**Spinning X-ray astronomy satellite**

**Who and why**
- Our space-science institute builds and flies its own craft. Astronomers need one that watches X-ray sources for months and catches new ones.
- Number needed: one a year. Nobody can repair it after launch.

**What it must observe**
- Main instrument: at least 700 cm² of window aperture, 2 to 60 keV, field no wider than 4° at half response. Part of it must place a source more finely than that.
- A separate channel for softer X-rays.
- A watch for sudden sources, and a warning of bursts and radiation belts.

**Flight**
- Low orbit of 94 minutes, up to 36 in shadow. The Sun stays behind the instruments.
- Spin about 0.5 turns a minute, with at least 10 N m s of momentum along the spin axis.
- Wobble dies out within 12 hours, without power.
- 150 W of solar power, 20 V supply. All of it leaves as heat.
- UHF and S-band radio.

**Launcher**
- At most 240 kg; 20 g along the axis.
- Stowed room: 1,320 mm diameter, 1,500 mm above the separation plane and 200 mm below it, outside the adapter.
- Clamp-band joint: V-flange of 372 mm, flank 15°. The adapter's flat face is 372 by 320 mm, with a key pin, 6 mm thick and 20 mm high, on a radius of 168 mm.
- Safety plugs must be within reach on the launcher.

**Cost**
- A premium product: spend where a failure would end the mission, and save elsewhere.

**Shop and suppliers**
- A research workshop for metal, plastics, composites and electronics. Outside firms offer casting, forging, moulding, forming, heat treatment, coatings, optics and flight-grade components.

**Design reasoning**

**1. Loads that set the structure**

At the limit of 240 kg, 20 g gives 240 × 9.81 × 20 = 47 kN, all through a 372 mm flange. In orbit the loads are small: spring forces, one opening shock per paddle, and 1 bar inside sealed cases.

**2. An octagon, because a square doesn't fit**

Wide faces 940 mm apart leave room for 600 mm paddles. A square of that width measures 1,329 mm over its corners, more than the 1,320 allowed. I cut the corners with 225 mm chamfers, which bring the shell to 1,127 mm over its corners. The stowed paddles then set the envelope, at about 1,190 mm.

**3. A central tube carries the upper half**

The main counters and the collectors stand on a 9.53 mm aluminium plate, 605 mm up. Corner posts alone could carry it, but they stand about 330 mm outside the launcher ring's ledge. With 80 kg above, 15.7 kN × 330 mm spread round a 440 mm circle adds about 100 MPa to the lower deck's skins. These already bear an estimated 100 MPa and yield at 240.

So a rolled tube, 355.6 mm inside and 2.28 mm thick, runs from ring to plate. At its two 80 mm hand holes 2,200 mm² remain; even the whole 47 kN gives 21 MPa. The posts steady the edges and hold the panels. The lower deck is a honeycomb sandwich with two 1.52 mm skins of 6061-T6.

**4. Ten small X-ray windows instead of one**

One window of 800 cm² would be 319 mm across. At equal stress and shape, its thickness grows with its diameter, and thick beryllium stops soft X-rays. I use ten sealed xenon cells, each with a window open to 100 mm: 10 × 78.5 = 785 cm².

- Honeycomb collimators have channels 7.6 mm across flats and 128 mm deep: a field of about 2.9° at half response.
- Two of the counters each carry a pair of slotted grids at 4 mm pitch, which modulate a source with a period of 1.8° across the slits as the craft turns.
- Two collectors, each with 12 gold-coated grazing mirrors, serve the soft channel.
- Two monitors have coded masks. Two have slats 75 mm deep, whose 2.7 mm gaps give a 2° fan.
- Two scintillators in the sloping caps watch for bursts and belts.

**5. Power needs more area than the base has**

The chosen cells give 14.8 W on 503 × 292 mm, or 101 W/m². The base offers 0.72 m² around the ring: 73 W. Four folding paddles each carry two such modules and an outer one of 0.122 m²: 4 × (14.8 + 14.8 + 12.3) = 168 W. Each is kinked by 15° to lie along wall and shoulder when stowed.

Sixteen 15 Ah nickel-cadmium cells give 20 V. A shadow at 150 W takes 150 / 20 × 0.6 = 4.5 Ah, or 30%.

**6. Paddles that open once**

A geared motor would need power, a drive and lubricant for one movement. I use two torsion springs per paddle. With 2 mm wire and 6.75 turns of 20 mm mean diameter, each gives 0.35 N m per radian. Wound 70° when open and 150° when stowed, the pair gives 0.86 to 1.8 N m.

- Hinge bearings are spherical, so the two fittings needn't be in line.
- For an opening shock of 85 N m, the stop screws stand 25 mm from the hinge. If one lands first it takes 3.4 kN; an M5 section of 14.2 mm² then bears 240 MPa.
- A sprung 6 mm pin latches each fitting.
- For launch, a cord pulls a coned anchor into a cup and squeezes two silicone snubbers by 5 mm. A pyrotechnic cutter frees it.

**7. Momentum without a fast spin**

At 0.5 turns a minute the craft itself holds about 2 N m s: (195 × 0.5² / 2 + 21 × 0.95²) × 0.052. Reaching 10 that way takes over 2 turns a minute, so I add a wheel.

- A 240 mm stainless flywheel has 0.060 kg m². At 2,000 rpm (209 rad/s) it stores 12.5 N m s.
- Its direct motor is rated at 0.1 N m, and needs about 125 s to reach speed, before drag.
- The case is sealed at 1 bar for the bearing grease. Its dished cover takes 0.1 MPa × π × 126² = 5 kN on twelve M4 screws.
- Two rod torquers and a coil turn the axis.
- A copper vane on a torsion band, swinging between magnets, damps wobble without power. An actuator holds it down during launch.

**8. Heat and wiring**

Silvered strips under clear PTFE cover 0.71 m² of the side walls. At 0 °C and emissivity 0.8 they radiate 0.8 × 5.67e-8 × 273⁴ × 0.71 = 179 W to empty space.

Sixteen trays hold the main boards and the radios. Their cables run round the central tube; slack loops cross the hinges and end in screwed 25-pole plugs. Eight whips and a helix serve the radios. The arming and battery plugs sit on the rear chamfer.

**9. Making one craft**

No mould or casting pattern pays for one craft, so shapes come from stock.

- **Sheet:** laser-cut and bent in a few gauges. Panels are 5052-H32, which bends well. Wheel cover and star baffle are spun.
- **Round pieces:** launcher and top rings, round housings and their caps turned in 6061-T6, with cross holes drilled in jigs.
- **Milled:** trays and gas counter bodies in 6061-T6, hinge fittings in 7075-T6.
- **Sawn:** posts, rails and struts, then drilled.
- **Wear pieces:** hinge and latch pins in 420 stainless, hardened and ground.
- **Bought:** xenon cells, photomultipliers, mirrors, solar cells, battery cells, bearings, motor, Sun sensors, magnetometer, cutters and connectors.

**10. Assembly and service**

1. Bond and bolt the lower deck to the launcher ring; fit tube, rails and posts.
2. Fit trays, battery, damper and gas bottle while the sides are open.
3. Lower the instrument plate with torquers and star sensor.
4. Add the bench-calibrated counters, the collectors and the top deck.
5. Fit sills, hinge brackets and lower antennas. Bolt the wheel in from below; its 319.8 mm base passes the ring's 320 mm bore, so it also comes out there.
6. Close the panels, hang and plug in the paddles, then set stops and latches.
7. Balance, fit the hold-downs and stow. The arming plug goes in last.

**11. Check against the brief**

- **Mass, 240 kg:** not shown yet. The design mass is 216 kg; hood and despin weights must stay within the other 24. To be weighed.
- **Stowed room:** met for what is designed so far, about 1,190 mm diameter, 1,345 mm above the plane and 180 mm below. Missed for the whole craft: the release of the star sensor's throw-off hood, and the mass and cable length of the despin weights, have still to be worked out. Both must fit in the 65 mm left all round.
- **Clamp joint and key pin:** met: 372 mm, 15°, and 168 mm to the key. The key's hole is drilled to 6.6 mm, since one of 6 mm, like the pin, would leave no play. Its fit is to be tested.
- **20 g:** met for the tube: 21 MPa, where its annealed weld yields at about 90. The ring's 10 mm ledge would bear 6 × 100 × 1.52 × 24.5 / 10² × 440 / 372 = 264 MPa at its root, above the 240 where it yields, if it took the deck's whole moment. Its share has to be worked out, and the ledge thickened if that is too much. The sandwich deck, the instrument plate and the hold-downs are to be tested.
- **Aperture, 700 cm²:** met, 785 cm². Honeycomb and slotted grids reduce the clear area.
- **2 to 60 keV:** met at the low end with a beryllium dome of 0.1 mm. At 2 keV beryllium absorbs 138 per cm, so e^(-138 × 0.01) = 25% passes. A dome of 0.4 mm would pass under 1% there, and about a fifth at 3 keV. At 60 keV, 52 mm of xenon stops 1 - e^(-8 × 0.0054 × 5.2) = 20%. In orbit a fill of 1 bar pulls the thin dome, of 100 mm radius, with 0.1 × 100 / (2 × 0.1) = 50 MPa away from its rim. The cell is pumped out in a vacuum chamber, where no air outside can buckle it. Its supplier has to prove that it survives pumping out and filling.
- **Field, 4° at half response:** met, about 2.9°.
- **Finer location, soft channel, monitors and warning:** provided; to be calibrated.
- **150 W:** not shown yet; 161 W when new and cool. The cells would give 168 W in square sunlight, but inner panels tilt 10° and outer ones 25°: 4 × (29.6 × 0.985 + 12.3 × 0.906) = 161 W. Cheaper cells of 89 W/m² would give 142 W, and miss by 8 W. Silicon loses about 0.4% a degree; whether the spare 7% covers warm cells, ageing and a slanting Sun has to be worked out. If not, better cells are needed.
- **Shadow:** the battery's charge suffices. The array, however, supports only about 161 × 58 / 94 = 99 W averaged over an orbit, before losses. The processor therefore has to schedule the loads below that average, which the astronomers have still to accept, and switches off the pulse boards when the battery is low.
- **20 V supply:** met as a nominal value; it rises to 23.4 V on charge at 10 °C.
- **10 N m s at 0.5 turns a minute:** met with wheel and body turning the same way, 12.5 + 2 = 14.5. Against the spin about 10 remains, with no margin, so the wheel must turn with it. The spin rate itself awaits the despin weights.
- **Wobble, 12 hours:** to be tested; I estimate 2 to 7 hours.
- **Heat:** to be tested, since Earth's warmth, the paddles' warm backs and the paths to the strips reduce the 179 W. The heat balance comes first.
- **Radio links:** to be tested.
- **Months without repair:** not shown; the life of battery, wheel bearings and gas supply is to be worked out.
- **Plugs within reach:** met on the craft: both sit in the 285 mm between stowed paddles. The launcher's shroud needs an opening there, still to be agreed.
- **Cost:** not costed.

The model that follows has neither the star sensor's hood nor the despin weights. I won't release it for building until both are designed.

design.py (build123d, millimetres) builds the pieces and their assembly, and ends with product, the parts list, where each made piece names the folder of its shop programs. Its other words: bodies: what moves as one, the first standing still; joins: how the copies of a body hold; joints: a tree, each at 0 in the pose drawn; stops: copies that meet at the end of a range; followers: pushed along until they touch; springs: their two ends; cables: drawn only; order: each copy with the way it comes from, and how far; show: about six seconds of the product at work; stands: false if it is held, hung or bolted down; spins: how it spins; bends: pressed aside as the other moves; yearly: how many are made in a year; spec: the ratings, loads, sizes and flows of such a product; drives: what moves each axis; balances: it walks, flies, swims or balances; tolerances: datums, sizes and fits that matter, by piece. Part 1 of 6:

FILE: design.py
import math

from build123d import *


# Heights count from the underside of the base. Wide faces look along X and Y, chamfers lie between them.
GAUGE_LEAF, GAUGE_FOIL, GAUGE_THIN, GAUGE_PANEL, GAUGE_TUBE, GAUGE_PLATE, GAUGE_THICK, GAUGE_SLAB = 0.3, 0.46, 0.76, 1.52, 2.28, 3.04, 4.76, 9.53
UNC_2 = 2.18  # the thread #2-56
PITCH = {UNC_2: 0.454, 3: 0.5, 4: 0.7, 5: 0.8, 6: 1, 8: 1, 10: 1, 12: 1}  # M8 to M12 are the fine threads of fittings and connectors
CORE_DRILL = {d: round(20 * (d - pitch)) / 20 for d, pitch in PITCH.items()}
CLEAR = {UNC_2: 2.3, 3: 3.4, 4: 4.5, 5: 5.5, 6: 6.6, 8: 8.5, 12: 12.5}
TIGHT, BEARING_TIGHT = 0.03, 0.012  # interference of a press fit, and of a hinge bearing's seat
NIP, BOARD_NIP = 0.05, 0.3  # a ring or cap stands so far off its seat, and so bears on what it clamps; a board's thickness varies by a tenth
WIRE_ROOM_D, WIRE_ROOM, PLUG_FLOOR = 36, 18, 6  # behind a connector, for its solder cups and the coiled slack of its lead
DOWEL_D, DOWEL_LONG, DOWEL_HOLE = 3, 12, 2.98  # reamed through both pieces once they are aligned

# Shell
HALF, CHAMFER, WALL, TOP, LEAN = 470, 225, 640, 850, 15
HEIGHT = 895  # from the launcher ring to the mouths of the collectors
SEAM = 0.2
FACE_HALF = HALF - CHAMFER / math.sqrt(2)
DIAGONAL = (HALF + FACE_HALF) / math.sqrt(2)
RISE = math.tan(math.radians(LEAN))
SLOPE = (TOP - WALL) / math.cos(math.radians(LEAN))
LIP_Z, LIP_STEP_Z, LIP_RELIEF = 598, 617, 24  # the shoulder's lip tucks behind the wall panel
PANEL_BEND = 2
SILL_Z, SILL_ROW, SILL_ROW_Z = 69, [113 * (k - 1.5) for k in range(4)], 77  # the side panel comes off above the hinges
TOP_ROW = [61 * (k - 4.5) for k in range(10)]
CAP_ROW = (-50, 50)
POST_ROW = (-240, 0, 240)
SHOULDER_SCREWS, CAP_TOP_SCREWS = [(u, 203) for u in (-268, -85, 85, 268)], [(u, s) for u in (-70, 70) for s in (186, 203)]
CAP_PIN_D, CAP_PIN_H, CAP_PIN_AT = 12, 45, (0, 172)
ARMING_AT, ARMING_THREAD = [(-60, 520), (60, 520)], 9  # the cutters' arming plug and the battery's enable plug, on the rear chamfer
PATCH_LONG, PATCH_LEG, PATCH_S = 26, 12, 15

# Radiator strips: width, height, lower edge, places across the face
STRIP_NARROW = (30, 152, 485, [120 * k for k in range(-2, 3)])
STRIP_MIDDLE = (68, 209, 240, [101 * (k - 2.5) for k in range(6)])
STRIP_WIDE = (100, 139, 72, [113 * k for k in range(-2, 3)])
STRIP_CHAMFER_LOW = (90, 134, 78, (-52, 52))
STRIP_CHAMFER_TALL = (50, 220, 232, (-70, 70))
STRIP_CHAMFER_SHORT = (50, 151, 232, (0,))
STRIP_FOOT_NARROW = (24, 52, 24, (-86,))
STRIP_FOOT_WIDE = (62, 52, 24, (67,))
RIVET_D, RIVET_EDGE, RIVET_PITCH = 2.5, 5, 70
PANEL_RIVET_D, PANEL_RIVETS = 4, [(u, v) for u in (-80, 80) for v in (222, 463)]
STRIP_SHOULDER = (*STRIP_NARROW[:2], 4, STRIP_NARROW[3])
REST_D, REST_AT = 20, [(u, v) for v in (225, 566) for u in (-200, 200)]
SNUBBER_D, SNUBBER_SQUEEZE, SNUBBER_AT = 16, 5, [(-268, 162), (268, 162)]
CUP_D, CUP_H, CUP_S, CORD_HOLE = 26, 14, 171, 5.5  # the cord's stud passes the bore
CONE_D, CONE_DEEP, CONE_SLOPE, CONE_THROAT = 14, 5, math.tan(math.radians(30)), 8  # the anchor nests in the cup
BEAM_LONG, BEAM_WIDE, BEAM_T = 556, 28, 16  # carries the cord's pull from the cup to the snubbers
CUP_PILOT, CUP_STEM, CORD_STUD = 16, 7, 35  # cup, cutter and cord slide in from outside as one, without turning
CUP_FLANGE_D, CUP_FLATS, CUP_FLANGE, CUP_SCREWS = 40, 28, 3, [(-16, 0), (16, 0)]
CUTTER_THREAD, CUTTER_NOSE, CUTTER_D, CUTTER_LONG, CUTTER_FLATS = 12, 7, 14, 21, 12
CUTTER_PLUG_D, CUTTER_PLUG_LONG, CUTTER_SOCKET = 11, 8, (9, 4)  # in line with the cutter, so that its lead follows through the beam

# Equipment deck: a honeycomb sandwich with potted inserts. At the launcher's 20 g its skins bear 100 MPa at the ledge, and yield at 240
CORE = 23
DECK = CORE + 2 * GAUGE_PANEL
DECK_HOLE, INSERT_DEPTH = 373, 20
SKIN_CLEAR = {**CLEAR, 4: 5.5, 5: 6.6}  # wide over the inserts, which are potted before the skins go on
HARNESS_HOLE, LEAD_HOLE, PLUG_HOLE, BUSH_WALL = 12, 6, 20, 1.3
RAIL_LONG, RAIL_WIDE, RAIL_HIGH, RAIL_EDGE, RAIL_ROW = 624, 30, 58, 22, (-215, -145, 145, 215)
TONGUE_Z = (52, 65)  # each end of a rail is screwed behind a post, which takes the paddle's opening shock
POST_FACE, POST_DEEP, POST_BEVEL = 22, 20, 11
POST_BOLT, POST_SIDE_SCREW, POST_BEVEL_SCREW = (10, 8), 11, 8
FOOT_D, FOOT_H = 18, 18
TRIM_T, TRIM_WIDE, TRIM_LONG, TRIM_ROW = 20, 40, 245, (-70, 70)  # balance weights, cut to length on the spin table
FINE_TRIM, FINE_TRIM_SCREWS = (50, 30, 8), [(-15, 0), (15, 0)]  # outside weights, in two planes
BASE_TRIM_R, TOP_TRIM_R = (495, 495, 380, 495), 455  # their seats at each corner

# Launcher ring (V-flange for a 372 clamp band, on an adapter whose flat face is 372 by 320), thrust tube and top ring
RING_D, RING_DROP, RING_LIP, RING_NECK_D, RING_LIP_BORE = 372, 10, 3, 362, 352
RING_BORE, RING_SEAT_Z, RING_SEAT_BORE, RING_TOP = 320, 66, 296, 78  # the wheel is bolted under the seat
LEDGE_D, LEDGE_T, RING_BOLT_R = 440, 10, 205  # the deck stands on this ledge, and is bolted through to it
RING_SCREW_R, RING_CABLE_Z, KEY_D, KEY_DEEP = 168, 48, 6, 12  # the adapter's key pin enters the ring
CLOSURE_D, UMBILICAL_Y, SEPARATION_ANGLE = 350, 48, 36
SEPARATION_D, SEPARATION_H, SEPARATION_OUT = 12, 5, 4  # the launcher presses the plunger 3 past its change-over and 1 short of its end
RING_VENT_D, RING_VENT_Z, RING_VENT_ANGLE = 4.5, -3, 33
TUBE_BORE, TUBE_SCREW_Z, TUBE_SCREWS, TUBE_CABLE_Z = 355.6, 66, 12, 385  # its weld is dressed flush
HAND_WIDE, HAND_HIGH, HAND_CORNER, HAND_Z, HAND_ANGLES = 80, 130, 20, 430, (45, 225)  # hand holes for the middle counters' plugs
TUBE_Z, TUBE_R = DECK + 6, TUBE_BORE / 2 + GAUGE_TUBE
SPIGOT_R = TUBE_BORE / 2 - 0.4  # epoxy fills what the rolled tube leaves, before its screws are drawn
TOP_RING_H, TOP_RING_BORE, TOP_RING_BOLT_R, TOP_RING_WALL, TOP_RING_LIP = 26, 312, 164, 7, 4
COIL_Z, COIL_H, COIL_T, COIL_GAP, COIL_PAD = 300, 30, 8.5, 0.8, 12  # three pads are dressed to the tube, and epoxy fills the rest

# Instrument deck and top deck
BENCH_Z = 605
BENCH_TOP, BENCH_MID = BENCH_Z + GAUGE_SLAB, BENCH_Z + GAUGE_SLAB / 2
TUBE_TOP = BENCH_Z - TOP_RING_LIP
POST_LONG = BENCH_Z - DECK
POST_MID = DECK + POST_LONG / 2
STRUT_AF, STRUT_AT = 13, [(385, -110), (385, 110)]  # for hoisting, four M6 swivel rings of 3 kN take the place of top screws
TOP_FLANGE, CAP_FLANGE, TOP_RELIEF, PLATE_BEND, THICK_BEND = 26, 38, 6, 4, 6
TOP_EDGE = GAUGE_PANEL + GAUGE_PANEL / math.cos(math.radians(LEAN)) + (TOP - WALL) * RISE
TOP_FLAT = TOP_EDGE + (THICK_BEND + GAUGE_THICK) * math.tan(math.radians(45 - LEAN / 2))
BLANKET_T = 2
TOP_UNDER = TOP - GAUGE_THICK
RISER_D, RISER_R, GROUP_HOLE_D, BELT_HOLE_D, BELT_HOLE_R = 40, 225, 30, 20, 418
TORQUER_R, TORQUER_DROP, TORQUER_LONG, TORQUER_D, WINDING_D, WINDING_LONG, SADDLE_Y = 425, 25, 440, 16, 30, 380, 205

# Gas scintillation counters, in groups of four, four and two
COUNTER_PITCH, GROUP_R = 152, 298
COUNTER_FLANGE_D, COUNTER_FLANGE, COUNTER_BOLT_R = 148, 6, 69
CAN_D, CAN_DEEP, CAN_BORE, CAN_LAND_BORE, CAN_LAND = 92, 126, 78, 72, 4  # open at both ends: the board goes in from below, against the land
BOARD, BOARD_Z, CAN_SCREW_R = 1.6, -114, 42.5
BOARD_PIN, BOARD_PIN_LONG, BOARD_NOTCH, BOARD_NOTCH_R = 1.5, 8, 1.6, 37  # a pin through the wall clocks the board
CAN_MOUTH, CAN_STEP_Z, VENT_D, VENT_Z = 86, -62, 2, -100
PILOT_D, PILOT_H, JACKET_SCREWS = 124, 2, [(0, -COUNTER_BOLT_R), (0, COUNTER_BOLT_R)]  # a rim centres the cell inside it and the jacket outside
PMT_D, PMT_LONG, PMT_NECK_D, PMT_BASE_D, PMT_BASE_H, PMT_CONE_Z = 76, 100, 51, 26, 10, (-53, -33)
OPTICAL_PAD, PAD_BORE, PAD_SLIT = 1, 68, 2  # only a rim: xenon's light, of 172 nm, crosses a vented gap between two faces of fused silica
SLEEVE_D, SLEEVE_LONG, SEAT_R = 85, 30, (31, 36)  # the sleeve slides in the mouth, so the spring alone seats the tube
PMT_FACE = COUNTER_FLANGE - OPTICAL_PAD
PMT_SPRING_HIGH = 7  # 130 N on the pad, and 100 to 160 for a tube that is 1 short or long
CELL_D, CELL_BORE, QUARTZ, GAP_RING, DRIFT_RING, WINDOW_RING, DOME, DOME_T = 120, 104, 6, 14, 52, 4, 14, 0.1  # a thicker dome stops X-rays of 2 keV
MESH_T, STUB_D, STUB_R, STUB_H = 0.1, 3, 54, 8
GRID_D, GRID_TAB, GRID_LEAD_HOLE = 112, 3, 8  # the grids stand back from the earthed jacket, and are potted all round
GRID_Z = [COUNTER_FLANGE + QUARTZ + GAP_RING + k * (GAP_RING + GAUGE_FOIL) for k in range(2)]
SUPPLY_D, SUPPLY_HIGH, SUPPLY_SCREW, SUPPLY_FOOT = 50, 50, 31, 4
CELL_TOP = COUNTER_FLANGE + QUARTZ + 2 * (GAP_RING + GAUGE_FOIL) + DRIFT_RING + WINDOW_RING
JACKET_D, JACKET_BORE, JACKET_SEAT, JACKET_TOP, CUSHION = 128, 101, 114, 128, 1.6  # a 2 mm O-ring holds the cell down
COLLIMATOR_D, COLLIMATOR_WALL, COLLIMATOR_CELL, COLLIMATOR_CORE = 112, 2.5, 8, 128
COLLIMATOR_TOP, MOUTH_Z = TOP + 8, HEIGHT - RING_DROP
MODULATION_PITCH, MODULATION_SLITS = 4, 21  # the grids of the two middle counters
KEYWAY, KEYWAY_LONG, KEY_PIN_Z = 4.1, 8, 4.5  # a notch at each end of the tube clocks a grid, and a pin clocks the tube

# Proportional counters of the transient monitor and of the soft collector
GAS_SIDE, GAS_HIGH, GAS_ROOM, GAS_FLOOR, GAS_CORNER, GAS_SCREW, GAS_PORT_Z, GAS_VENT_Y = 124, 40, 90, 8, 8, 55, 20, 30
GAS_PLUG_Z = 15
FOIL = 0.3
CASE_SIDE, CASE_HIGH, CASE_WALL, CASE_FLOOR, FILL_AT = 88, 20, 1, 2, (33, -33)  # a monitor's sealed cell hangs in the body, whose ports then vent it
AMPLIFIER, CASE_Z = (50, 46, 8), GAS_HIGH - CASE_HIGH
WINDOW_WIDE, GRID_SLOTS, GRID_SLOT, GRID_PITCH = GAS_ROOM - 4, 10, 6, 8.5  # at 1 bar the beryllium bears 180 MPa over a slot, and yields at 300
SLATS, SLAT_PITCH, SLAT_DEEP, SLAT_RAIL = 29, 3, 75, 3  # a fan beam 2 degrees thick, which the spin sweeps
HOOD_SIDE, HOOD_WALL, HOOD_LONG, MONITOR_R = 100, 3, 82, 330
MASK_CODE, MASK_STEP = "110100110000101", 5.6
COLLECTOR_R, COLLECTOR_Y, COLLECTOR_Z = 370, 68, 150
COLLECTOR_FOOT = COLLECTOR_Z + GAS_HIGH + FOIL + GAUGE_THICK
COLLAR_LONG, COLLAR_WIDE, COLLAR_SCREW = 172, 130, (76, 50)
EXTRUSION_PLAY, NIB, NIB_PLAY = 1, 6, 0.2  # collar and combs clear the extrusion's tolerance; their nibs are filed to the tube
MIRROR_LONG, MIRROR_T, MIRROR_Y, COMB_LONG = 150, 1, [s * y for s in (-1, 1) for y in (15, 18.5, 22.6, 27.3, 32.7, 39)], 170
PACK_SIDE, STOP_Y = HOOD_SIDE - 2 * HOOD_WALL - EXTRUSION_PLAY, (13.5, 41)  # the stop shuts out what would miss the mirrors
MIRROR_SLOT, LAND_H, LAND_LONG, LAND_Y = 1.8, 0.4, 6, 69  # lands, milled within 0.02, set each mirror to 0.3 mrad: 0.4 at the focus
MIRROR_WIDE, OPTICS_Z = PACK_SIDE - 0.3, MOUTH_Z - GAUGE_THIN - COMB_LONG / 2
FOCAL = OPTICS_Z - (COLLECTOR_Z + GAS_HIGH)
BOTTLE_R, BOTTLE_D, BOTTLE_H, BOTTLE_SCREW_Y, VALVE, OUTLET_Y = 480, 90, 130, 55, 30, 10
PIPE_D, PIPE_BEND, PIPE_REACH, PIPE_IN = 4, 12, 530, 6

# Belt and burst monitors in the side caps
BELT_S, BELT_D, BELT_OUT, BELT_FLANGE_D, BELT_SCREW_R = 100, 50, 35, 76, 31
BELT_BORE, BELT_FLANGE, BELT_SEAT = 44, 8, -39
BELT_IN = WIRE_ROOM + PLUG_FLOOR - BELT_SEAT

# Star sensor behind the round opening
STAR_S, BAFFLE_D, BAFFLE_PROUD = -43, 190, 2
BAFFLE_LONG, BAFFLE_CONE, BAFFLE_FLOOR_R, BAFFLE_BEND, STAR_APERTURE = 190, 140, 44, 6, 46
STAR_NOTCH_R, STAR_NOTCH_Z = 97, 591
STAR_BODY_D, STAR_FLANGE_D, STAR_SCREW_R, LENS_SEAT = 60, 78, 33, -25
LENS_D, LENS_T, LENS_FRONT_R, LENS_BACK_R, BACK_FOCUS = 50.8, 23, 50.8, 248, 61.7  # a stock 2 inch achromat of f 75
LENS_Z = LENS_SEAT + GAUGE_PANEL - LENS_BACK_R + math.sqrt(LENS_BACK_R**2 - (STAR_APERTURE / 2) ** 2)  # its rear vertex, when its rim lies on the shim
STAR_TUBE_LONG, STAR_BRACKET_WIDE, STAR_BRACKET_SCREW = 50, 90, (340, 30)
RETICLE_T, RETICLE_PIN, STAR_DOWEL_Y = 1.21, 2, 39
RETICLE_Z = round(LENS_Z - BACK_FOCUS - RETICLE_T, 1)
STAR_SEAT = RETICLE_Z - STAR_TUBE_LONG
STAR_BODY_LONG = WIRE_ROOM + PLUG_FLOOR - STAR_SEAT
BENCH_NOTCH_R, BENCH_NOTCH_HALF = 382, 98
CATCH_SIDE, CATCH_H, CATCH_AT, GUIDE_D, GUIDE_AT = 22, 30, [(-77, 517), (77, 517)], 12, (0, 486)
SLIT_SENSOR_Z = 395
CUTTER_PLATE, CUTTER_AT, CUTTER_SCREW_U = (100, 68), (-21, 40), 22

# Momentum wheel, counted from the underside of its base
WHEEL_BASE_D, WHEEL_FLANGE, WHEEL_SPIGOT_D, WHEEL_FLOOR, WHEEL_RECESS, WHEEL_RECESS_D = RING_BORE - 0.2, 8, 252.8, 24, 14, 232
WHEEL_BOLT_R = 154  # it comes out through the launcher ring
TOWER_D, TOWER_TOP, SEAL_Z = 64, 104, 19.5
RETAINER_D, RETAINER_BORE, RETAINER_SCREW_R = 58, 35, 24.5
MOTOR_OD = 40  # stator's outer diameter
MOTOR_STACK = 8  # length of the lamination stack
MOTOR_LEN = 15.2  # stator's length over both end windings
MOTOR_GAP_D = 25.5  # stator's inner diameter
MOTOR_GAP = 0.4  # air gap between rotor and stator
MOTOR_BORE = 17  # rotor's bore
MOTOR_RIM = 1.5  # bare rim on the stack's end faces, outside the windings
MOTOR_SLOTS = 12  # stator slots
MOTOR_POLES = 14  # rotor poles
MOTOR_HALL = 3  # Hall sensors, hung from a board over the upper windings down to the rotor's magnets
MOTOR_BOARD = 2.5  # height that the sensor board adds at +z
MOTOR_WIRE = 1.2  # phase lead's outer diameter
MOTOR_SHOULDER = 36
BEARING_BORE, BEARING_D, BEARING_WIDE, BEARING_RACE, BALL_D = 17, 35, 10, 22.8, 4.8  # 6003, floating
UPPER_D, UPPER_WIDE, UPPER_RACE, UPPER_BALL_D = 40, 12, 24.4, 6.7  # 6203: it bears 2.4 kN along the shaft, 40 g of the rotor
JOURNAL_D, FIXED_SEAT, FLOATING_SEAT = 17.005, 40.02, 35.024  # k5 and H7 on bearings of clearance C3: both outer rings are still free at -20 C
LOWER_BEARING_Z, WAVE_HIGH = 42, 1.7
UPPER_BEARING_Z = TOWER_TOP - UPPER_WIDE
ROTOR_Z, ROTOR_LONG, SPACER_D = MOTOR_SHOULDER - MOTOR_STACK - 2, MOTOR_STACK + 4, 22
HUB_D, HUB_Z, HUB_TOP, HUB_SPIGOT_D, HUB_SCREW_R = 50, TOWER_TOP + 6, TOWER_TOP + 13, 20, 18
FLYWHEEL_D, FLYWHEEL_BORE, FLYWHEEL_RIM, FLYWHEEL_WEB = 240, 190, 34, 6
BALANCE_R, BALANCE_HOLES = 108, 12  # set screws balance it on its shaft
COVER_TOP, COVER_FLANGE_D, COVER_SCREW_R, COVER_BEND = HUB_TOP + 44, 292, 139, 4
COVER_BORE, COVER_SKIM = 252, 18  # as spun; the mouth is then bored so deep for the O-ring
COVER_CROWN_D, COVER_DISH = 80, 30  # dished, to hold 1 bar in vacuum
MOTOR_CAP_D, MOTOR_CAP_T, MOTOR_CAP_SCREW_R, MOTOR_CAP_FLOOR = 62, 12, 26, 6

# Electronics trays, stacked in twos
TRAY_LONG, TRAY_WIDE, TRAY_HIGH, TRAY_WALL, TRAY_CORNER, TRAY_COLUMN = 190, 200, 50, 5, 8, 16
TRAY_LEDGE, TRAY_LEDGE_Z, TRAY_BOLT, TRAY_PLUG_Z = 14, 12, (87, 92), 42.5
STACK_AT = [(330, -105), (330, 105)]
CARD_LONG, CARD_WIDE, CARD_T, CARD_SCREW, CARD_SOCKET_X = 174, 158, 2, (82, 70), -70
CARD_LIVE_X = TRAY_LONG / 2 - TRAY_WALL - TRAY_LEDGE - 2  # the board's ends lie on the tray's ledges: further out its underside carries only ground
CARD_HEAVY_Y = {"Drive board": 40, "Power board": 38}  # the sockets for the motor's and the supply's currents
PLUG_LONG, PLUG_THREAD, PLUG_SEAL, PLUG_GROOVE = 33, 5, (14, 1.5), 1.15
ELBOW_Z, ELBOW_LONG = 14, 24  # an angled plug
DSUB_FLANGE, DSUB_BACK, DSUB_SCREW, DSUB_NOTCH = (53, 12.5, 1), (38.4, 10.7), 23.5, (39.5, 14)  # D-sub, shell size B

# Battery: two packs of eight nickel-cadmium cells
PACK_R, CELLS, BATTERY_CELL, POLE_X, POLE_H = 466, 8, (76, 23, 130), 20, 8
TIE_LONG, TIE_SIDE, TIE_TOP = 210, (BATTERY_CELL[0] / 2 + 2.6, 45), (32, BATTERY_CELL[2] + 2.6)  # the rods cage the cells
PACK_HALF = CELLS * BATTERY_CELL[1] / 2
END_WIDE, END_HIGH, END_FOOT, END_TOE, END_SCREW = 96, 142, 34, 50, (18, 25)
HEATER, HEATER_Z = (160, 60, 0.3), 90

# Nutation damper, counted from its band and from the deck
DAMPER_R, DAMPER_Z, DAMPER_HIGH, JAW, DAMPER_SWING = 345, 40, 80, 10, 6
BAND, FERRULE, FERRULE_D = (0.5, 0.08), 3, 2.48  # 0.34 N mm a radian: it swings once in 20 s, as the craft nods
HUB_HIGH, HUB_WEB, HUB_BORE, HUB_SCREW, HUB_TAP = 16, 8, 2.5, 8, 12.5  # a set screw presses the long middle ferrule along the side of the reamed bore
GUIDE_TUBE_D, GUIDE_BORE, GUIDE_PLAY, GUIDE_END_PLAY = 4, 2.6, 0.5, 0.1  # the guides are set on a shim, and stop the hub before the band yields
BAND_SPRING_HIGH, BAND_SPRING_WIRE, BAND_SPRING_D, BAND_SPRING_TURNS = 6, 0.5, 3.8, 6  # 12 N, or 300 MPa in the band
PAD_D, PAD_GAP, PAD_R, MAGNET_GAP = 6, 0.6, (158, 179), 2  # the vane meets the pads before the magnets
CAGE_THREAD, CAGE_PIN_D, CAGE_CONE, CAGE_HOLE, CAGE_D, CAGE_LONG = 6, 3, 3, 2.5, 16, 30  # for launch a pin holds the vane on the lower pad
CAGE_STROKE, CAGE_REACH = 6, 4  # the pin meets the vane after its reach, carries it down, and stalls on the pad with 1.4 of its stroke to spare
CAGE_TRAVEL = CAGE_REACH + PAD_GAP
DAMPER_FEET, YOKE_FEET, YOKE_ARCH = (-61, -45), (76, 92), 18
ARM_D, ARM_ANGLE, ARM_FROM, ARM_TO, DAMPER_HUB_D = 3, 18, 4, 162, 20
VANE_R, VANE_ANGLE, CODE_R, MAGNET_R, MAGNET_D, MAGNET_H = (152, 182), 24, (102, 138), 172, 4, 1  # thin magnets, so that the vane swings in tune with the craft
SWING_PIN_R, SWING_PIN_D, SWING_PIN_IN = 80, 4, 12
SWING_PIN_ANGLE = ARM_ANGLE + DAMPER_SWING + math.degrees(math.asin((ARM_D + SWING_PIN_D) / 2 / SWING_PIN_R))

# Paddles, counted from the hinge line
HINGE_R, HINGE_Z, HINGE_Y, DIHEDRAL = 515, 42, 180, 10
PADDLE_HALF, TIP_HALF, KINK_X, OUTER_LONG, TAPER_FROM = 300, 270, 580, 278, 10
PADDLE_ROOT, PADDLE_UNDER, KINK_BEND = 7, 3, 16
PADDLE_T = 2 * GAUGE_FOIL + GAUGE_SLAB
PADDLE_OVER = PADDLE_UNDER + PADDLE_T
ROOT_BAR, RIM, SPINE_HALF, SPINE_FROM = 66, 10, 20, 178
NOTCH_DEEP, NOTCH_HALF = 24, 30
CELL_T, CELL_FROM, LANE_HALF, CELL_MARGIN, CELL_SIZE = 0.8, 72, 5, 22, (42, 21)
PAD_S, PAD_HALF = (132, 216), 26
CELL_STEP_S, CELL_HALVES = 148, (268, 244)  # the outer strings step in with the taper
TIP_SEAT_S, TIP_SEAT_HALF, TIP_SCREW = 236, 45, (252, 30)
TAB_LONG, TAB_INNER, TAB_OUTER = 56, (36, 300, 545), (44, 175)
BUTTON_D, BUTTON_H, BUTTON_S = 12, 8, (20, 179)
RIB_FROM, RIB_FOOT_Y, RIB_Y, RIB_WIDE, RIB_BAR = 15, 190, 150, 14, 28
REST_H = HINGE_R - PADDLE_OVER - HALF
STOWED = (HINGE_R - PADDLE_UNDER - HALF + GAUGE_PANEL, HINGE_Z + KINK_X - WALL)  # the stowed kink, seen from the shoulder's
SNUBBER_H = STOWED[0] * math.cos(math.radians(LEAN)) + STOWED[1] * math.sin(math.radians(LEAN)) - PADDLE_T
ANCHOR_S = CUP_S + STOWED[0] * math.sin(math.radians(LEAN)) - STOWED[1] * math.cos(math.radians(LEAN))
MAGNETOMETER_D, MAGNETOMETER_LONG, MAGNETOMETER_UP, TIP_BOLT, MAGNETOMETER_LEAD = 76, 98, 16, (16, 10), (0, -28)
FLUXGATE_SIDE, FLUXGATE_LONG = 36, 82  # three sensors and their electronics
WEIGHT_D, WEIGHT_LONG = 52, 36
WEIGHT_POCKET = (28, 32)

# Hinge fittings, counted from the hinge line
WALL_X = HALF - HINGE_R
CLEVIS_WIDE, EAR, EAR_R, CLEVIS_BACK, CLEVIS_UP, CLEVIS_DOWN, BOSS_X, CLEVIS_CORNER = 54, 8, 11, 8, 26, 34, -30, 5
CLEVIS_SCREWS = [(y, z) for y in (-9, 9) for z in (1, 18)]
PIN_D, LUG_T = 6, 14
BUSH_D, BUSH_WIDE, BUSH_RING_D, BUSH_LONG, BUSH_SHOULDER_D = 14, 8, 8.5, 16, 11  # spherical plain bearing: the two hinges need not be in line
PIN_LONG, PIN_PLAY, CLIP_D, CLIP_GROOVE = 60, 0.03, 4, 0.75  # grooves for DIN 6799 size 4
INSIDE = CLEVIS_WIDE / 2 - EAR
LUG_Y = INSIDE - 1.1 - LUG_T / 2
QUADRANT_R, LATCH_R, LATCH_D, LATCH_TRAVEL, LUG_ARM, LUG_DEEP, LUG_SCREWS = 28, 23, 6, 5, 66, 12, (36, 56)
LATCH_THREAD, LATCH_BODY_D, LATCH_HIGH, LATCH_STEM, LATCH_PLAY = 10, 14, 21, 3, 0.05
LATCH_SEATS, LATCH_WIRE, LATCH_COIL, LATCH_TURNS, LATCH_CHAMBER = (6, 19), 0.45, 4, 9, 4.8
SPRING_WIRE, SPRING_R, SPRING_PITCH, SPRING_TURNS, SPRING_LEGS, SPRING_Y, SPRING_FREE = 2, 10, 2.45, 6.75, (34, 27), -13.8, 70
PEG_D, PEG_LONG, PEG_Z = 6, 35, -22
PEG_X = -SPRING_R - (SPRING_WIRE + PEG_D) / 2
HEEL_X, STOP_Z, SWITCH_Y, SWITCH_LONG, SWITCH_TRAVEL = -21, -25, -13, 13, 1
ARBOR_D, ARBOR_LONG = 16, 21.1  # leaves 0.9 of end float for the paddle's growth with heat
DUCT_LONG, DUCT_SIDE, DUCT_Z, DUCT_SCREW = 220, 18, 46, 50
# Micro-D, 25 poles, to MIL-DTL-83513: flange, rear shell, mating shell, and its two holes #2-56
MICRO_FLANGE, MICRO_BACK, MICRO_SHELL, MICRO_SCREWS = (29.85, 7.82, 2.36), (20.32, 6.86, 5.5), (20.37, 6.38, 4.95), [(-12.255, 0), (12.255, 0)]
SOCKET_Z, SOCKET_SLOT, SOCKET_CORNER, BOOT_HIGH, JACK_AF, JACK_STUD = 44, (20.8, 7.4), 2.5, 9, 3.18, 7  # under the stowed paddle's root

# Antennas and the fittings under the base
WHIP_D, WHIP_BASE_D, WHIP_BASE_H, WHIP_IN, WHIP_STRAIGHT, WHIP_BEND = 4, 12, 40, 10, 12, 20
UPPER_WHIP_AT, UPPER_WHIP_TIP = (442, 82), (292, 15, 1335)
LOWER_WHIP_AT, LOWER_WHIP_TIP = (310, 0), (290, -14, -190)
HELIX_AT, PEDESTAL_D, PEDESTAL_H, DISC_D, RADOME_D, RADOME_H = 490, 60, 14, 120, 77, 104
RADOME_WALL, PEDESTAL_SCREW_R, HELIX_R, HELIX_PITCH, HELIX_TURNS, HELIX_WIRE = 2, 22, 21, 22, 3.5, 2
TUNING_BLOCK, TUNING_AT = (12, 20, 14), (0, -50)
SUN_AT, SUN_SIDE, SUN_HIGH, SUN_SCREW, SUN_HOLE = (430, -15), 44, 44, 28, (385, 0)
SUN_PLUGS, SUN_PLUG_X = [(10, 34), (-10, 38)], -32
SUN_RAKE, SUN_EYE_D, SUN_EYE_T = 12, 24, 2
LIFT = 0.3 - LOWER_WHIP_TIP[2]

UP = (Align.CENTER, Align.CENTER, Align.MIN)
DOWN = (Align.CENTER, Align.CENTER, Align.MAX)
FLIP = Rot(180, 0, 0)
FACES = [Rot(0, 0, 90 * k) for k in range(4)]
CORNERS = BACK, LEFT, FRONT, RIGHT = [Rot(0, 0, 45 + 90 * k) for k in range(4)]
UPRIGHT = Plane.YZ.location
ALONG_Y = Rot(-90, 0, 0)


def polar(r, angle):
    return r * math.cos(math.radians(angle)), r * math.sin(math.radians(angle))


def circle_of(r, count, start=0):
    return [polar(r, start + 360 * k / count) for k in range(count)]


def four(x, y):
    return [(x, y), (-x, y), (-x, -y), (x, -y)]


def spread(frames, points):
    return [frame * Pos(*point) for frame in frames for point in points]


def raised(frames, *heights):
    return spread(frames, [(0, 0, z) for z in heights])


def on(frames, *places):
    return [frame * place for frame in frames for place in places]


def plan(places):
    return [(place.position.X, place.position.Y) for place in places]


def wall(r):
    """On an upright panel: x across, y up, z outward."""
    return Pos(r, 0, 0) * UPRIGHT


def shoulder(r):
    """On the leaning panel above the wall at r: x across, y up the slope, z outward."""
    return wall(r - GAUGE_PANEL) * Pos(0, WALL) * Rot(-LEAN, 0, 0)


def narrowed(half, inset):
    return half - inset * math.tan(math.pi / 8)


def octagon(inset):
    h, w = HALF - inset, narrowed(FACE_HALF, inset)
    return plan(spread(FACES, [(h, -w), (h, w)]))


def outline(points, plane=Plane.XY, rounds=()):
    """A closed sketch; rounds lists (corner number, radius)."""
    with BuildSketch() as sketch:
        Polygon(*points, align=None)
        for k, radius in rounds:
            fillet(sketch.vertices().sort_by_distance((*points[k], 0))[0], radius)
    return plane * sketch.sketch


def turned(*points):
    revolve(outline(points, Plane.XZ), Axis.Z)


def bent(line, t, r, plane):
    """The section of a bent sheet that lies to the left of line, with the inside radius r."""
    ways = [(Vector(b) - Vector(a)).normalized() for a, b in zip(line, line[1:])]
    normals = [Vector(-w.Y, w.X) for w in ways]
    shifts = [normals[0], *((a + b) / (1 + a.dot(b)) for a, b in zip(normals, normals[1:])), normals[-1]]
    other = [(p[0] + t * s.X, p[1] + t * s.Y) for p, s in zip(line, shifts)]
    rounds = []
    for k in range(1, len(line) - 1):
        left = ways[k - 1].cross(ways[k]).Z > 0
        rounds += [(k, r + t * left), (2 * len(line) - 1 - k, r + t * (not left))]
    return outline([*line, *other[::-1]], plane, rounds)


def holes(places, d, depth):
    with Locations(*places):
        Cylinder(d / 2, depth, align=DOWN, mode=Mode.SUBTRACT)


def tapped(places, d, depth):
    """Blind threads, drilled three pitches deeper."""
    holes(places, d, depth)
    holes(places, CORE_DRILL[d], depth + 3 * PITCH[d])


def at_height(points, z):
    return [(*point, z) for point in points]


def radial(r, z, count, start=0):
    return [Rot(0, 0, start + 360 * k / count) * Pos(r, 0, z) * UPRIGHT for k in range(count)]


# Where things stand on the decks
POST_CORNER = (HALF - GAUGE_PANEL, narrowed(FACE_HALF, GAUGE_PANEL))
POSTS = [face * turn * Pos(*POST_CORNER) for face in spread(FACES, [(0, 0, POST_MID)]) for turn in (Pos(), FLIP)]
POST_BOLTS = plan(spread(POSTS, [(-POST_BOLT[0], -POST_BOLT[1])]))
FEET, REAR_BOLTS = ([p for p in POST_BOLTS if (min(p) > 0) == rear] for rear in (False, True))
RAIL_X = HALF - GAUGE_PANEL - RAIL_WIDE / 2
RAIL_ROWS = [(RAIL_WIDE / 2 - RAIL_EDGE, y) for y in RAIL_ROW]
TONGUE_FROM = POST_CORNER[1] - POST_FACE - 0.3
TONGUE_SCREWS = [(s * (POST_CORNER[1] - POST_SIDE_SCREW), z) for s in (-1, 1) for z in TONGUE_Z]
RAIL_BOLTS = plan(spread(spread(FACES, [(RAIL_X, 0)]), RAIL_ROWS))
TRIM_SEAT = Pos(-POST_DEEP, -POST_SIDE_SCREW) * Rot(0, 0, 180) * UPRIGHT
RING_BOLTS, RING_SCREWS, TOP_RING_BOLTS = circle_of(RING_BOLT_R, 12, 15), circle_of(RING_SCREW_R, 8, 22.5), circle_of(TOP_RING_BOLT_R, 8)
WHEEL_BOLTS, KEY_AT = circle_of(WHEEL_BOLT_R, 8, 22.5), polar(RING_SCREW_R, 45)
BASE_TRIMS = [corner * Pos(r, 0) * FLIP for corner, r in zip(CORNERS, BASE_TRIM_R)]
TOP_TRIMS = [corner * Pos(TOP_TRIM_R, 0, TOP) * Rot(0, 0, 90) for corner in CORNERS]
SEPARATION_AT = plan(spread([FRONT], [polar(RING_SCREW_R, s * SEPARATION_ANGLE) for s in (-1, 1)]))
SEPARATION_LEADS = plan(spread([FRONT], [polar(RING_BORE / 2 - 9, s * SEPARATION_ANGLE) for s in (-1, 1)]))
UMBILICAL_AT = plan(spread([FRONT], [(0, -UMBILICAL_Y), (0, UMBILICAL_Y)]))
STACKS = spread(FACES, at_height(STACK_AT, DECK))
PACKS = spread([LEFT, RIGHT], [(PACK_R, 0, DECK)])
END_PLATES = [pack * Rot(0, 0, turn) * Pos(0, PACK_HALF) for pack in PACKS for turn in (0, 180)]
END_SCREWS = [(-END_SCREW[0], END_SCREW[1]), END_SCREW]
DAMPER = FRONT * Pos(DAMPER_R, 0, DECK)
SWING_PINS = spread([DAMPER], [polar(SWING_PIN_R, s * SWING_PIN_ANGLE) for s in (-1, 1)])
BOTTLE = BACK * Pos(BOTTLE_R, 0, DECK)
BOTTLE_SCREWS = [(0, -BOTTLE_SCREW_Y), (0, BOTTLE_SCREW_Y)]
PEDESTAL = FRONT * Pos(HELIX_AT, 0) * FLIP
PEDESTAL_SCREWS = circle_of(PEDESTAL_SCREW_R, 3, 60)
SUN_SENSORS = [face * Pos(*SUN_AT) * FLIP for face in FACES[::2]]
SUN_SCREWS = [(0, -SUN_SCREW), (0, SUN_SCREW)]
INSERTS_ABOVE = {5: RAIL_BOLTS + plan(spread(STACKS, four(*TRAY_BOLT)) + spread(END_PLATES, END_SCREWS) + spread([BOTTLE], BOTTLE_SCREWS)),
                 4: plan(spread([DAMPER], [(x, 0) for x in DAMPER_FEET + YOKE_FEET]))}
INSERTS_BELOW = {4: plan(spread([PEDESTAL], PEDESTAL_SCREWS) + spread(SUN_SENSORS, SUN_SCREWS) + spread(BASE_TRIMS, FINE_TRIM_SCREWS)), 8: plan(spread(FACES, [LOWER_WHIP_AT]))}
DECK_CABLE_HOLES = plan(spread(FACES[::2], [SUN_HOLE]) + [PEDESTAL])
SUPPLIES = spread([RIGHT, LEFT], [(GROUP_R, 0, BENCH_TOP)]) + [RIGHT * Pos(COUNTER_PITCH / 2, 0, BENCH_TOP)]  # one in the middle of each group of four, and one beside the pair
SUPPLY_SCREWS = [(0, -SUPPLY_SCREW), (0, SUPPLY_SCREW)]
COUNTERS = [supply * Rot(0, 0, turn) * Pos(-COUNTER_PITCH / 2, -COUNTER_PITCH / 2) for supply, turns in zip(SUPPLIES, ((180, 270, 0, 90), (180, 270, 0, 90), (0, 270))) for turn in turns]
GRID_SIDE = Rot(0, 0, 45)  # toward the counter's supply
COUNTER_BOLTS, CAN_SCREWS = circle_of(COUNTER_BOLT_R, 4, 45), circle_of(CAN_SCREW_R, 3, 90)
COLLECTORS = spread([BACK], [(COLLECTOR_R, -COLLECTOR_Y), (COLLECTOR_R, COLLECTOR_Y)])
MONITORS = spread(FACES, [(MONITOR_R, 0)])
STRUTS = plan(spread(FACES, STRUT_AT))
TORQUERS = spread(FACES[2:], [(TORQUER_R, 0, BENCH_Z - TORQUER_DROP)])
SADDLES = spread(TORQUERS, [(0, -SADDLE_Y), (0, SADDLE_Y)])
STAR = shoulder(DIAGONAL) * Pos(0, STAR_S, BAFFLE_PROUD - BAFFLE_LONG)  # the baffle's floor, in the frame of its corner
STAR_SCREWS = circle_of(STAR_SCREW_R, 4, 45)
STAR_BOLTS = [(STAR_BRACKET_SCREW[0], s * STAR_BRACKET_SCREW[1]) for s in (-1, 1)]
STAR_DOWELS, BODY_DOWELS = [(STAR_BRACKET_SCREW[0], s * STAR_DOWEL_Y) for s in (-1, 1)], circle_of(STAR_SCREW_R, 2)
BENCH_EDGE_SCREWS = spread([f * wall(HALF) for f in FACES], [(u, BENCH_MID) for u in TOP_ROW]) + spread([c * wall(DIAGONAL) for c in (BACK, LEFT, RIGHT)], [(u, BENCH_MID) for u in CAP_ROW])
TOP_SCREWS = spread([f * shoulder(HALF) for f in FACES], SHOULDER_SCREWS) + spread([c * shoulder(DIAGONAL) for c in CORNERS], CAP_TOP_SCREWS)
SIDE_SCREWS = [(s * (POST_CORNER[1] - POST_SIDE_SCREW), POST_MID + z) for s in (-1, 1) for z in POST_ROW]
CHAMFER_SCREWS = [(s * (narrowed(CHAMFER / 2, GAUGE_PANEL) - POST_BEVEL_SCREW), POST_MID + z) for s in (-1, 1) for z in POST_ROW]
HINGE_SCREWS = [(s * HINGE_Y + y, HINGE_Z + z) for s in (-1, 1) for y, z in CLEVIS_SCREWS]
DUCT_SCREWS = [(-DUCT_SCREW, DUCT_Z), (DUCT_SCREW, DUCT_Z)]
SILL_SCREWS = [(u, SILL_ROW_Z) for u in SILL_ROW]
CUTTER_SCREWS = [(-CUTTER_SCREW_U, 0), (CUTTER_SCREW_U, 0)]
BELT_SCREWS = [(-BELT_SCREW_R, 0), (BELT_SCREW_R, 0)]
CAP_SCREWS = circle_of(MOTOR_CAP_SCREW_R, 3)
COVER_SCREWS, RETAINER_SCREWS = circle_of(COVER_SCREW_R, 12), circle_of(RETAINER_SCREW_R, 4, 45)
DSUB_SCREWS = [(-DSUB_SCREW, 0), (DSUB_SCREW, 0)]
OUTER = Pos(KINK_X, 0, PADDLE_UNDER) * Rot(0, -LEAN, 0)  # on the cell side of the paddle's outer panel
PADDLE_SCREWS = [(x, s * HINGE_Y + LUG_Y) for s in (-1, 1) for x in LUG_SCREWS]
TIP_SCREWS = [(TIP_SCREW[0], -TIP_SCREW[1]), TIP_SCREW]
TIP_BOLTS = [(-TIP_BOLT[0], TIP_BOLT[1]), TIP_BOLT]
TIP_ANGLE = 90 - DIHEDRAL - LEAN  # the tip bracket stands upright when the paddle is open
TIP_FACE = Pos(OUTER_LONG + 4, 0, -GAUGE_PLATE) * Rot(0, 90 - TIP_ANGLE, 0) * UPRIGHT * Pos(0, MAGNETOMETER_UP)


# ---- Primary structure


def deck_layer(inset, t, inserts, clearance):
    with BuildPart() as layer:
        with BuildSketch():
            Polygon(*octagon(inset), align=None)
            Circle(DECK_HOLE / 2, mode=Mode.SUBTRACT)
            for d, points in [(CLEAR[6], POST_BOLTS), (HARNESS_HOLE, DECK_CABLE_HOLES), *((clearance[d], p) for d, p in inserts.items())]:
                with Locations(*points):
                    Circle(d / 2, mode=Mode.SUBTRACT)
        extrude(amount=t)
    return layer.part


def make_base_skin():
    return deck_layer(0, GAUGE_PANEL, INSERTS_BELOW, SKIN_CLEAR)


def make_deck_skin():
    return deck_layer(GAUGE_PANEL + SEAM, GAUGE_PANEL, {5: INSERTS_ABOVE[5] + RING_BOLTS, 4: INSERTS_ABOVE[4] + plan(SWING_PINS), 6: INSERTS_BELOW[8]}, SKIN_CLEAR)

def make_deck_core():
    with BuildPart() as core:
        add(deck_layer(GAUGE_PANEL, CORE, {5: RING_BOLTS}, CLEAR))
        holes([FLIP], LEDGE_D + 1, LEDGE_T)
        for d, points in INSERTS_ABOVE.items():
            holes(at_height(points, CORE), d, INSERT_DEPTH)
        for d, points in INSERTS_BELOW.items():
            holes([Pos(*point) * FLIP for point in points], d, INSERT_DEPTH / 2)
        holes(at_height(INSERTS_BELOW[8], CORE), LEAD_HOLE, CORE)  # feeders of the lower whips
        holes(at_height(plan(SWING_PINS), CORE), SWING_PIN_D + 0.1, SWING_PIN_IN - GAUGE_PANEL)
    return core.part


def make_launcher_ring():
    flank, ledge = (RING_D - RING_NECK_D) / 2 * math.tan(math.radians(15)), GAUGE_PANEL + LEDGE_T  # clamp band V-flange
    with BuildPart() as ring:
        turned((RING_LIP_BORE / 2, -RING_DROP), (RING_D / 2, -RING_DROP), (RING_D / 2, RING_LIP - RING_DROP), (RING_NECK_D / 2, RING_LIP - RING_DROP + flank),
               (RING_NECK_D / 2, 0), (RING_D / 2, 0), (RING_D / 2, GAUGE_PANEL), (LEDGE_D / 2, GAUGE_PANEL), (LEDGE_D / 2, ledge), (RING_D / 2, ledge), (RING_D / 2, TUBE_Z), (SPIGOT_R, TUBE_Z),
               (SPIGOT_R, RING_TOP - 1), (SPIGOT_R - 1, RING_TOP), (RING_SEAT_BORE / 2, RING_TOP), (RING_SEAT_BORE / 2, RING_SEAT_Z), (RING_BORE / 2, RING_SEAT_Z),
               (RING_BORE / 2, 1), (RING_BORE / 2 + 1, 0), (RING_LIP_BORE / 2, 0))
        holes(at_height(RING_BOLTS, ledge), 5, LEDGE_T)
        holes(at_height(WHEEL_BOLTS, RING_TOP), 5, RING_TOP - RING_SEAT_Z)
        tapped([Pos(*point) * FLIP for point in RING_SCREWS], 4, 9)
        tapped([Pos(*point) * FLIP for point in SEPARATION_AT], 8, 8)
        holes([Pos(*KEY_AT) * FLIP], CLEAR[KEY_D], KEY_DEEP)
        tapped(radial(SPIGOT_R, TUBE_SCREW_Z, TUBE_SCREWS, 15), 5, 10)
        holes(radial(SPIGOT_R, RING_CABLE_Z, 4), PLUG_HOLE, 20)
        holes([FRONT * Rot(0, 0, s * RING_VENT_ANGLE) * wall(RING_NECK_D / 2) * Pos(0, RING_VENT_Z) for s in (-1, 1)], RING_VENT_D, RING_NECK_D - RING_LIP_BORE)
    return ring.part


def make_clamp_ring():
    with BuildPart() as ring:
        add(tube_of(LEDGE_D, DECK_HOLE, GAUGE_PLATE))
        holes(at_height(RING_BOLTS, GAUGE_PLATE), CLEAR[5], GAUGE_PLATE)
    return ring.part


def make_closure_disc():
    with BuildPart() as disc:
        Cylinder(CLOSURE_D / 2, GAUGE_PLATE, align=DOWN)
        holes(RING_SCREWS, CLEAR[4], GAUGE_PLATE)
        holes(SEPARATION_AT, CLEAR[8], GAUGE_PLATE)
        holes([KEY_AT], CLEAR[KEY_D], GAUGE_PLATE)
        holes(SEPARATION_LEADS, LEAD_HOLE, GAUGE_PLATE)
        holes(UMBILICAL_AT, 12, GAUGE_PLATE)
    return disc.part


def hand_hole():
    """Cut in the flat, so its edges point to the axis."""
    arc = math.degrees(HAND_WIDE / (TUBE_R - GAUGE_TUBE / 2))
    with BuildPart() as hole:
        with BuildSketch(Plane.XZ.rotated((0, 0, -arc / 2))):
            with Locations((TUBE_R - GAUGE_TUBE / 2, HAND_Z)):
                Rectangle(2 * GAUGE_TUBE, HAND_HIGH)
        revolve(axis=Axis.Z, revolution_arc=arc)
        fillet(hole.edges().filter_by(GeomType.LINE).sort_by(SortBy.LENGTH)[:4], HAND_CORNER)
    return hole.part


def make_thrust_tube():
    with BuildPart() as tube:
        turned((TUBE_BORE / 2, TUBE_Z), (TUBE_R, TUBE_Z), (TUBE_R, TUBE_TOP), (TUBE_BORE / 2, TUBE_TOP))
        holes(radial(TUBE_R, TUBE_SCREW_Z, TUBE_SCREWS, 15) + radial(TUBE_R, BENCH_Z - TOP_RING_H + 8, TUBE_SCREWS, 15), CLEAR[5], 4)
        holes(radial(TUBE_R, RING_CABLE_Z, 4), PLUG_HOLE, 4)
        for angle in HAND_ANGLES:
            add(Rot(0, 0, angle) * hand_hole(), mode=Mode.SUBTRACT)
    return tube.part


def make_top_ring():
    with BuildPart() as ring:
        turned((TOP_RING_BORE / 2, 0), (TUBE_R, 0), (TUBE_R, -TOP_RING_LIP), (SPIGOT_R, -TOP_RING_LIP), (SPIGOT_R, 1 - TOP_RING_H), (SPIGOT_R - 1, -TOP_RING_H),
               (SPIGOT_R - TOP_RING_WALL, -TOP_RING_H), (SPIGOT_R - TOP_RING_WALL, -10), (TOP_RING_BORE / 2, -10))
        holes(TOP_RING_BOLTS, 5, 10)
        holes(radial(SPIGOT_R, 8 - TOP_RING_H, TUBE_SCREWS, 15), 5, TOP_RING_WALL + 1)
    return ring.part


POST_SECTION = [(0, -POST_FACE), (0, 0), (-POST_BEVEL, POST_BEVEL), (-POST_DEEP, 2 * POST_BEVEL - POST_DEEP), (-POST_DEEP, -POST_FACE)]


def make_post():
    with BuildPart() as post:
        extrude(outline(POST_SECTION), POST_LONG / 2, both=True)
        tapped([turn * Pos(-POST_BOLT[0], s * POST_BOLT[1], POST_LONG / 2) for turn, s in ((Pos(), -1), (FLIP, 1))], 6, 16)
        tapped([Pos(0, -POST_SIDE_SCREW, z) * UPRIGHT for z in POST_ROW], 4, 8)
        tapped([Rot(0, 0, 45) * Pos(0, POST_BEVEL_SCREW, z) * UPRIGHT for z in POST_ROW], 3, 8)
        tapped(spread([TRIM_SEAT], [(0, z) for z in (*TRIM_ROW, *(s * (POST_MID - z) for s in (-1, 1) for z in TONGUE_Z))]), 5, 12)
    return post.part


def make_balance_weight():
    with BuildPart() as weight:
        Box(TRIM_WIDE, TRIM_LONG, TRIM_T, align=UP)
        holes([(0, y, TRIM_T) for y in TRIM_ROW], CLEAR[5], TRIM_T)
    return weight.part


def make_trim_weight():
    with BuildPart() as weight:
        Box(*FINE_TRIM, align=UP)
        holes(at_height(FINE_TRIM_SCREWS, FINE_TRIM[2]), CLEAR[4], FINE_TRIM[2])
    return weight.part


def make_corner_foot():
    with BuildPart() as foot:
        turned((CLEAR[6] / 2, 0), (FOOT_D / 2, 0), (FOOT_D / 2, FOOT_H - 1.5), (FOOT_D / 2 - 1.5, FOOT_H), (5.5, FOOT_H), (5.5, FOOT_H - 7), (CLEAR[6] / 2, FOOT_H - 7))
    return foot.part


def make_root_rail():
    with BuildPart() as rail:
        Box(RAIL_WIDE, RAIL_LONG, RAIL_HIGH, align=UP)
        with Locations(*[(RAIL_WIDE / 2, s * RAIL_LONG / 2) for s in (-1, 1)]):
            Box(2 * POST_DEEP, RAIL_LONG - 2 * TONGUE_FROM, RAIL_HIGH, align=UP, mode=Mode.SUBTRACT)
        holes(at_height(RAIL_ROWS, RAIL_HIGH), CLEAR[5], RAIL_HIGH)
        face = Pos(0, 0, -DECK) * wall(RAIL_WIDE / 2)
        tapped(spread([face], HINGE_SCREWS), 5, 13)
        tapped(spread([face], DUCT_SCREWS + SILL_SCREWS), 4, 13)
        holes(spread([face], [(0, SOCKET_Z)]), HARNESS_HOLE, RAIL_WIDE)
        holes(spread([face], TONGUE_SCREWS), CLEAR[5], RAIL_WIDE)
    return rail.part


def make_instrument_deck():
    with BuildPart() as deck:
        with BuildSketch():
            Polygon(*octagon(2 * GAUGE_PANEL), align=None)
            with Locations(*plan(COUNTERS)):
                Circle(CAN_D / 2 + 0.5, mode=Mode.SUBTRACT)
            with Locations(BACK * Pos(COLLECTOR_R, 0)):
                RectangleRounded(GAS_SIDE + 6, GAS_SIDE + 2 * COLLECTOR_Y + 6, 5, mode=Mode.SUBTRACT)
            with Locations(FRONT * Pos(BENCH_NOTCH_R, 0)):
                RectangleRounded(300, 2 * BENCH_NOTCH_HALF, 30, align=(Align.MIN, Align.CENTER), mode=Mode.SUBTRACT)
            with Locations(*plan(SUPPLIES)):
                Circle(GROUP_HOLE_D / 2, mode=Mode.SUBTRACT)
            with Locations(*spread([LEFT, RIGHT], [(BELT_HOLE_R, 0)])):
                Circle(BELT_HOLE_D / 2, mode=Mode.SUBTRACT)
            with PolarLocations(RISER_R, 4):
                Circle(RISER_D / 2, mode=Mode.SUBTRACT)
            with Locations(*MONITORS):
                RectangleRounded(120, 130, 25, mode=Mode.SUBTRACT)  # lightening
        extrude(amount=GAUGE_SLAB)
        for d, points in ((CLEAR[6], POST_BOLTS + STRUTS), (CLEAR[5], TOP_RING_BOLTS), (CLEAR[4], plan(SADDLES + spread([FRONT], STAR_BOLTS))), (DOWEL_HOLE, plan(spread([FRONT], STAR_DOWELS))),
                          (4, plan(spread(COUNTERS, COUNTER_BOLTS) + spread(COLLECTORS, four(*COLLAR_SCREW)) + spread(SUPPLIES, SUPPLY_SCREWS)))):
            holes(at_height(points, GAUGE_SLAB), d, GAUGE_SLAB)
        tapped([Pos(0, 0, -BENCH_Z) * place * Pos(0, 0, -2 * GAUGE_PANEL) for place in BENCH_EDGE_SCREWS], 4, 9)
    return deck.part


def make_strut():
    long = TOP_UNDER - BENCH_TOP
    with BuildPart() as strut:
        with BuildSketch():
            RegularPolygon(STRUT_AF / 2, 6, major_radius=False)
        extrude(amount=long)
        tapped([Pos(0, 0, long), FLIP], 6, 15)
    return strut.part


def instrument_openings(monitor):
    with BuildSketch() as openings:
        with Locations(*plan(COUNTERS)):
            Circle(COLLIMATOR_D / 2 + 1.5)
        with Locations(*COLLECTORS):
            RectangleRounded(HOOD_SIDE + 3, HOOD_SIDE + 3, 3)
        with Locations(*MONITORS):
            RectangleRounded(monitor, monitor, 3)
    return Pos(0, 0, TOP) * openings.sketch
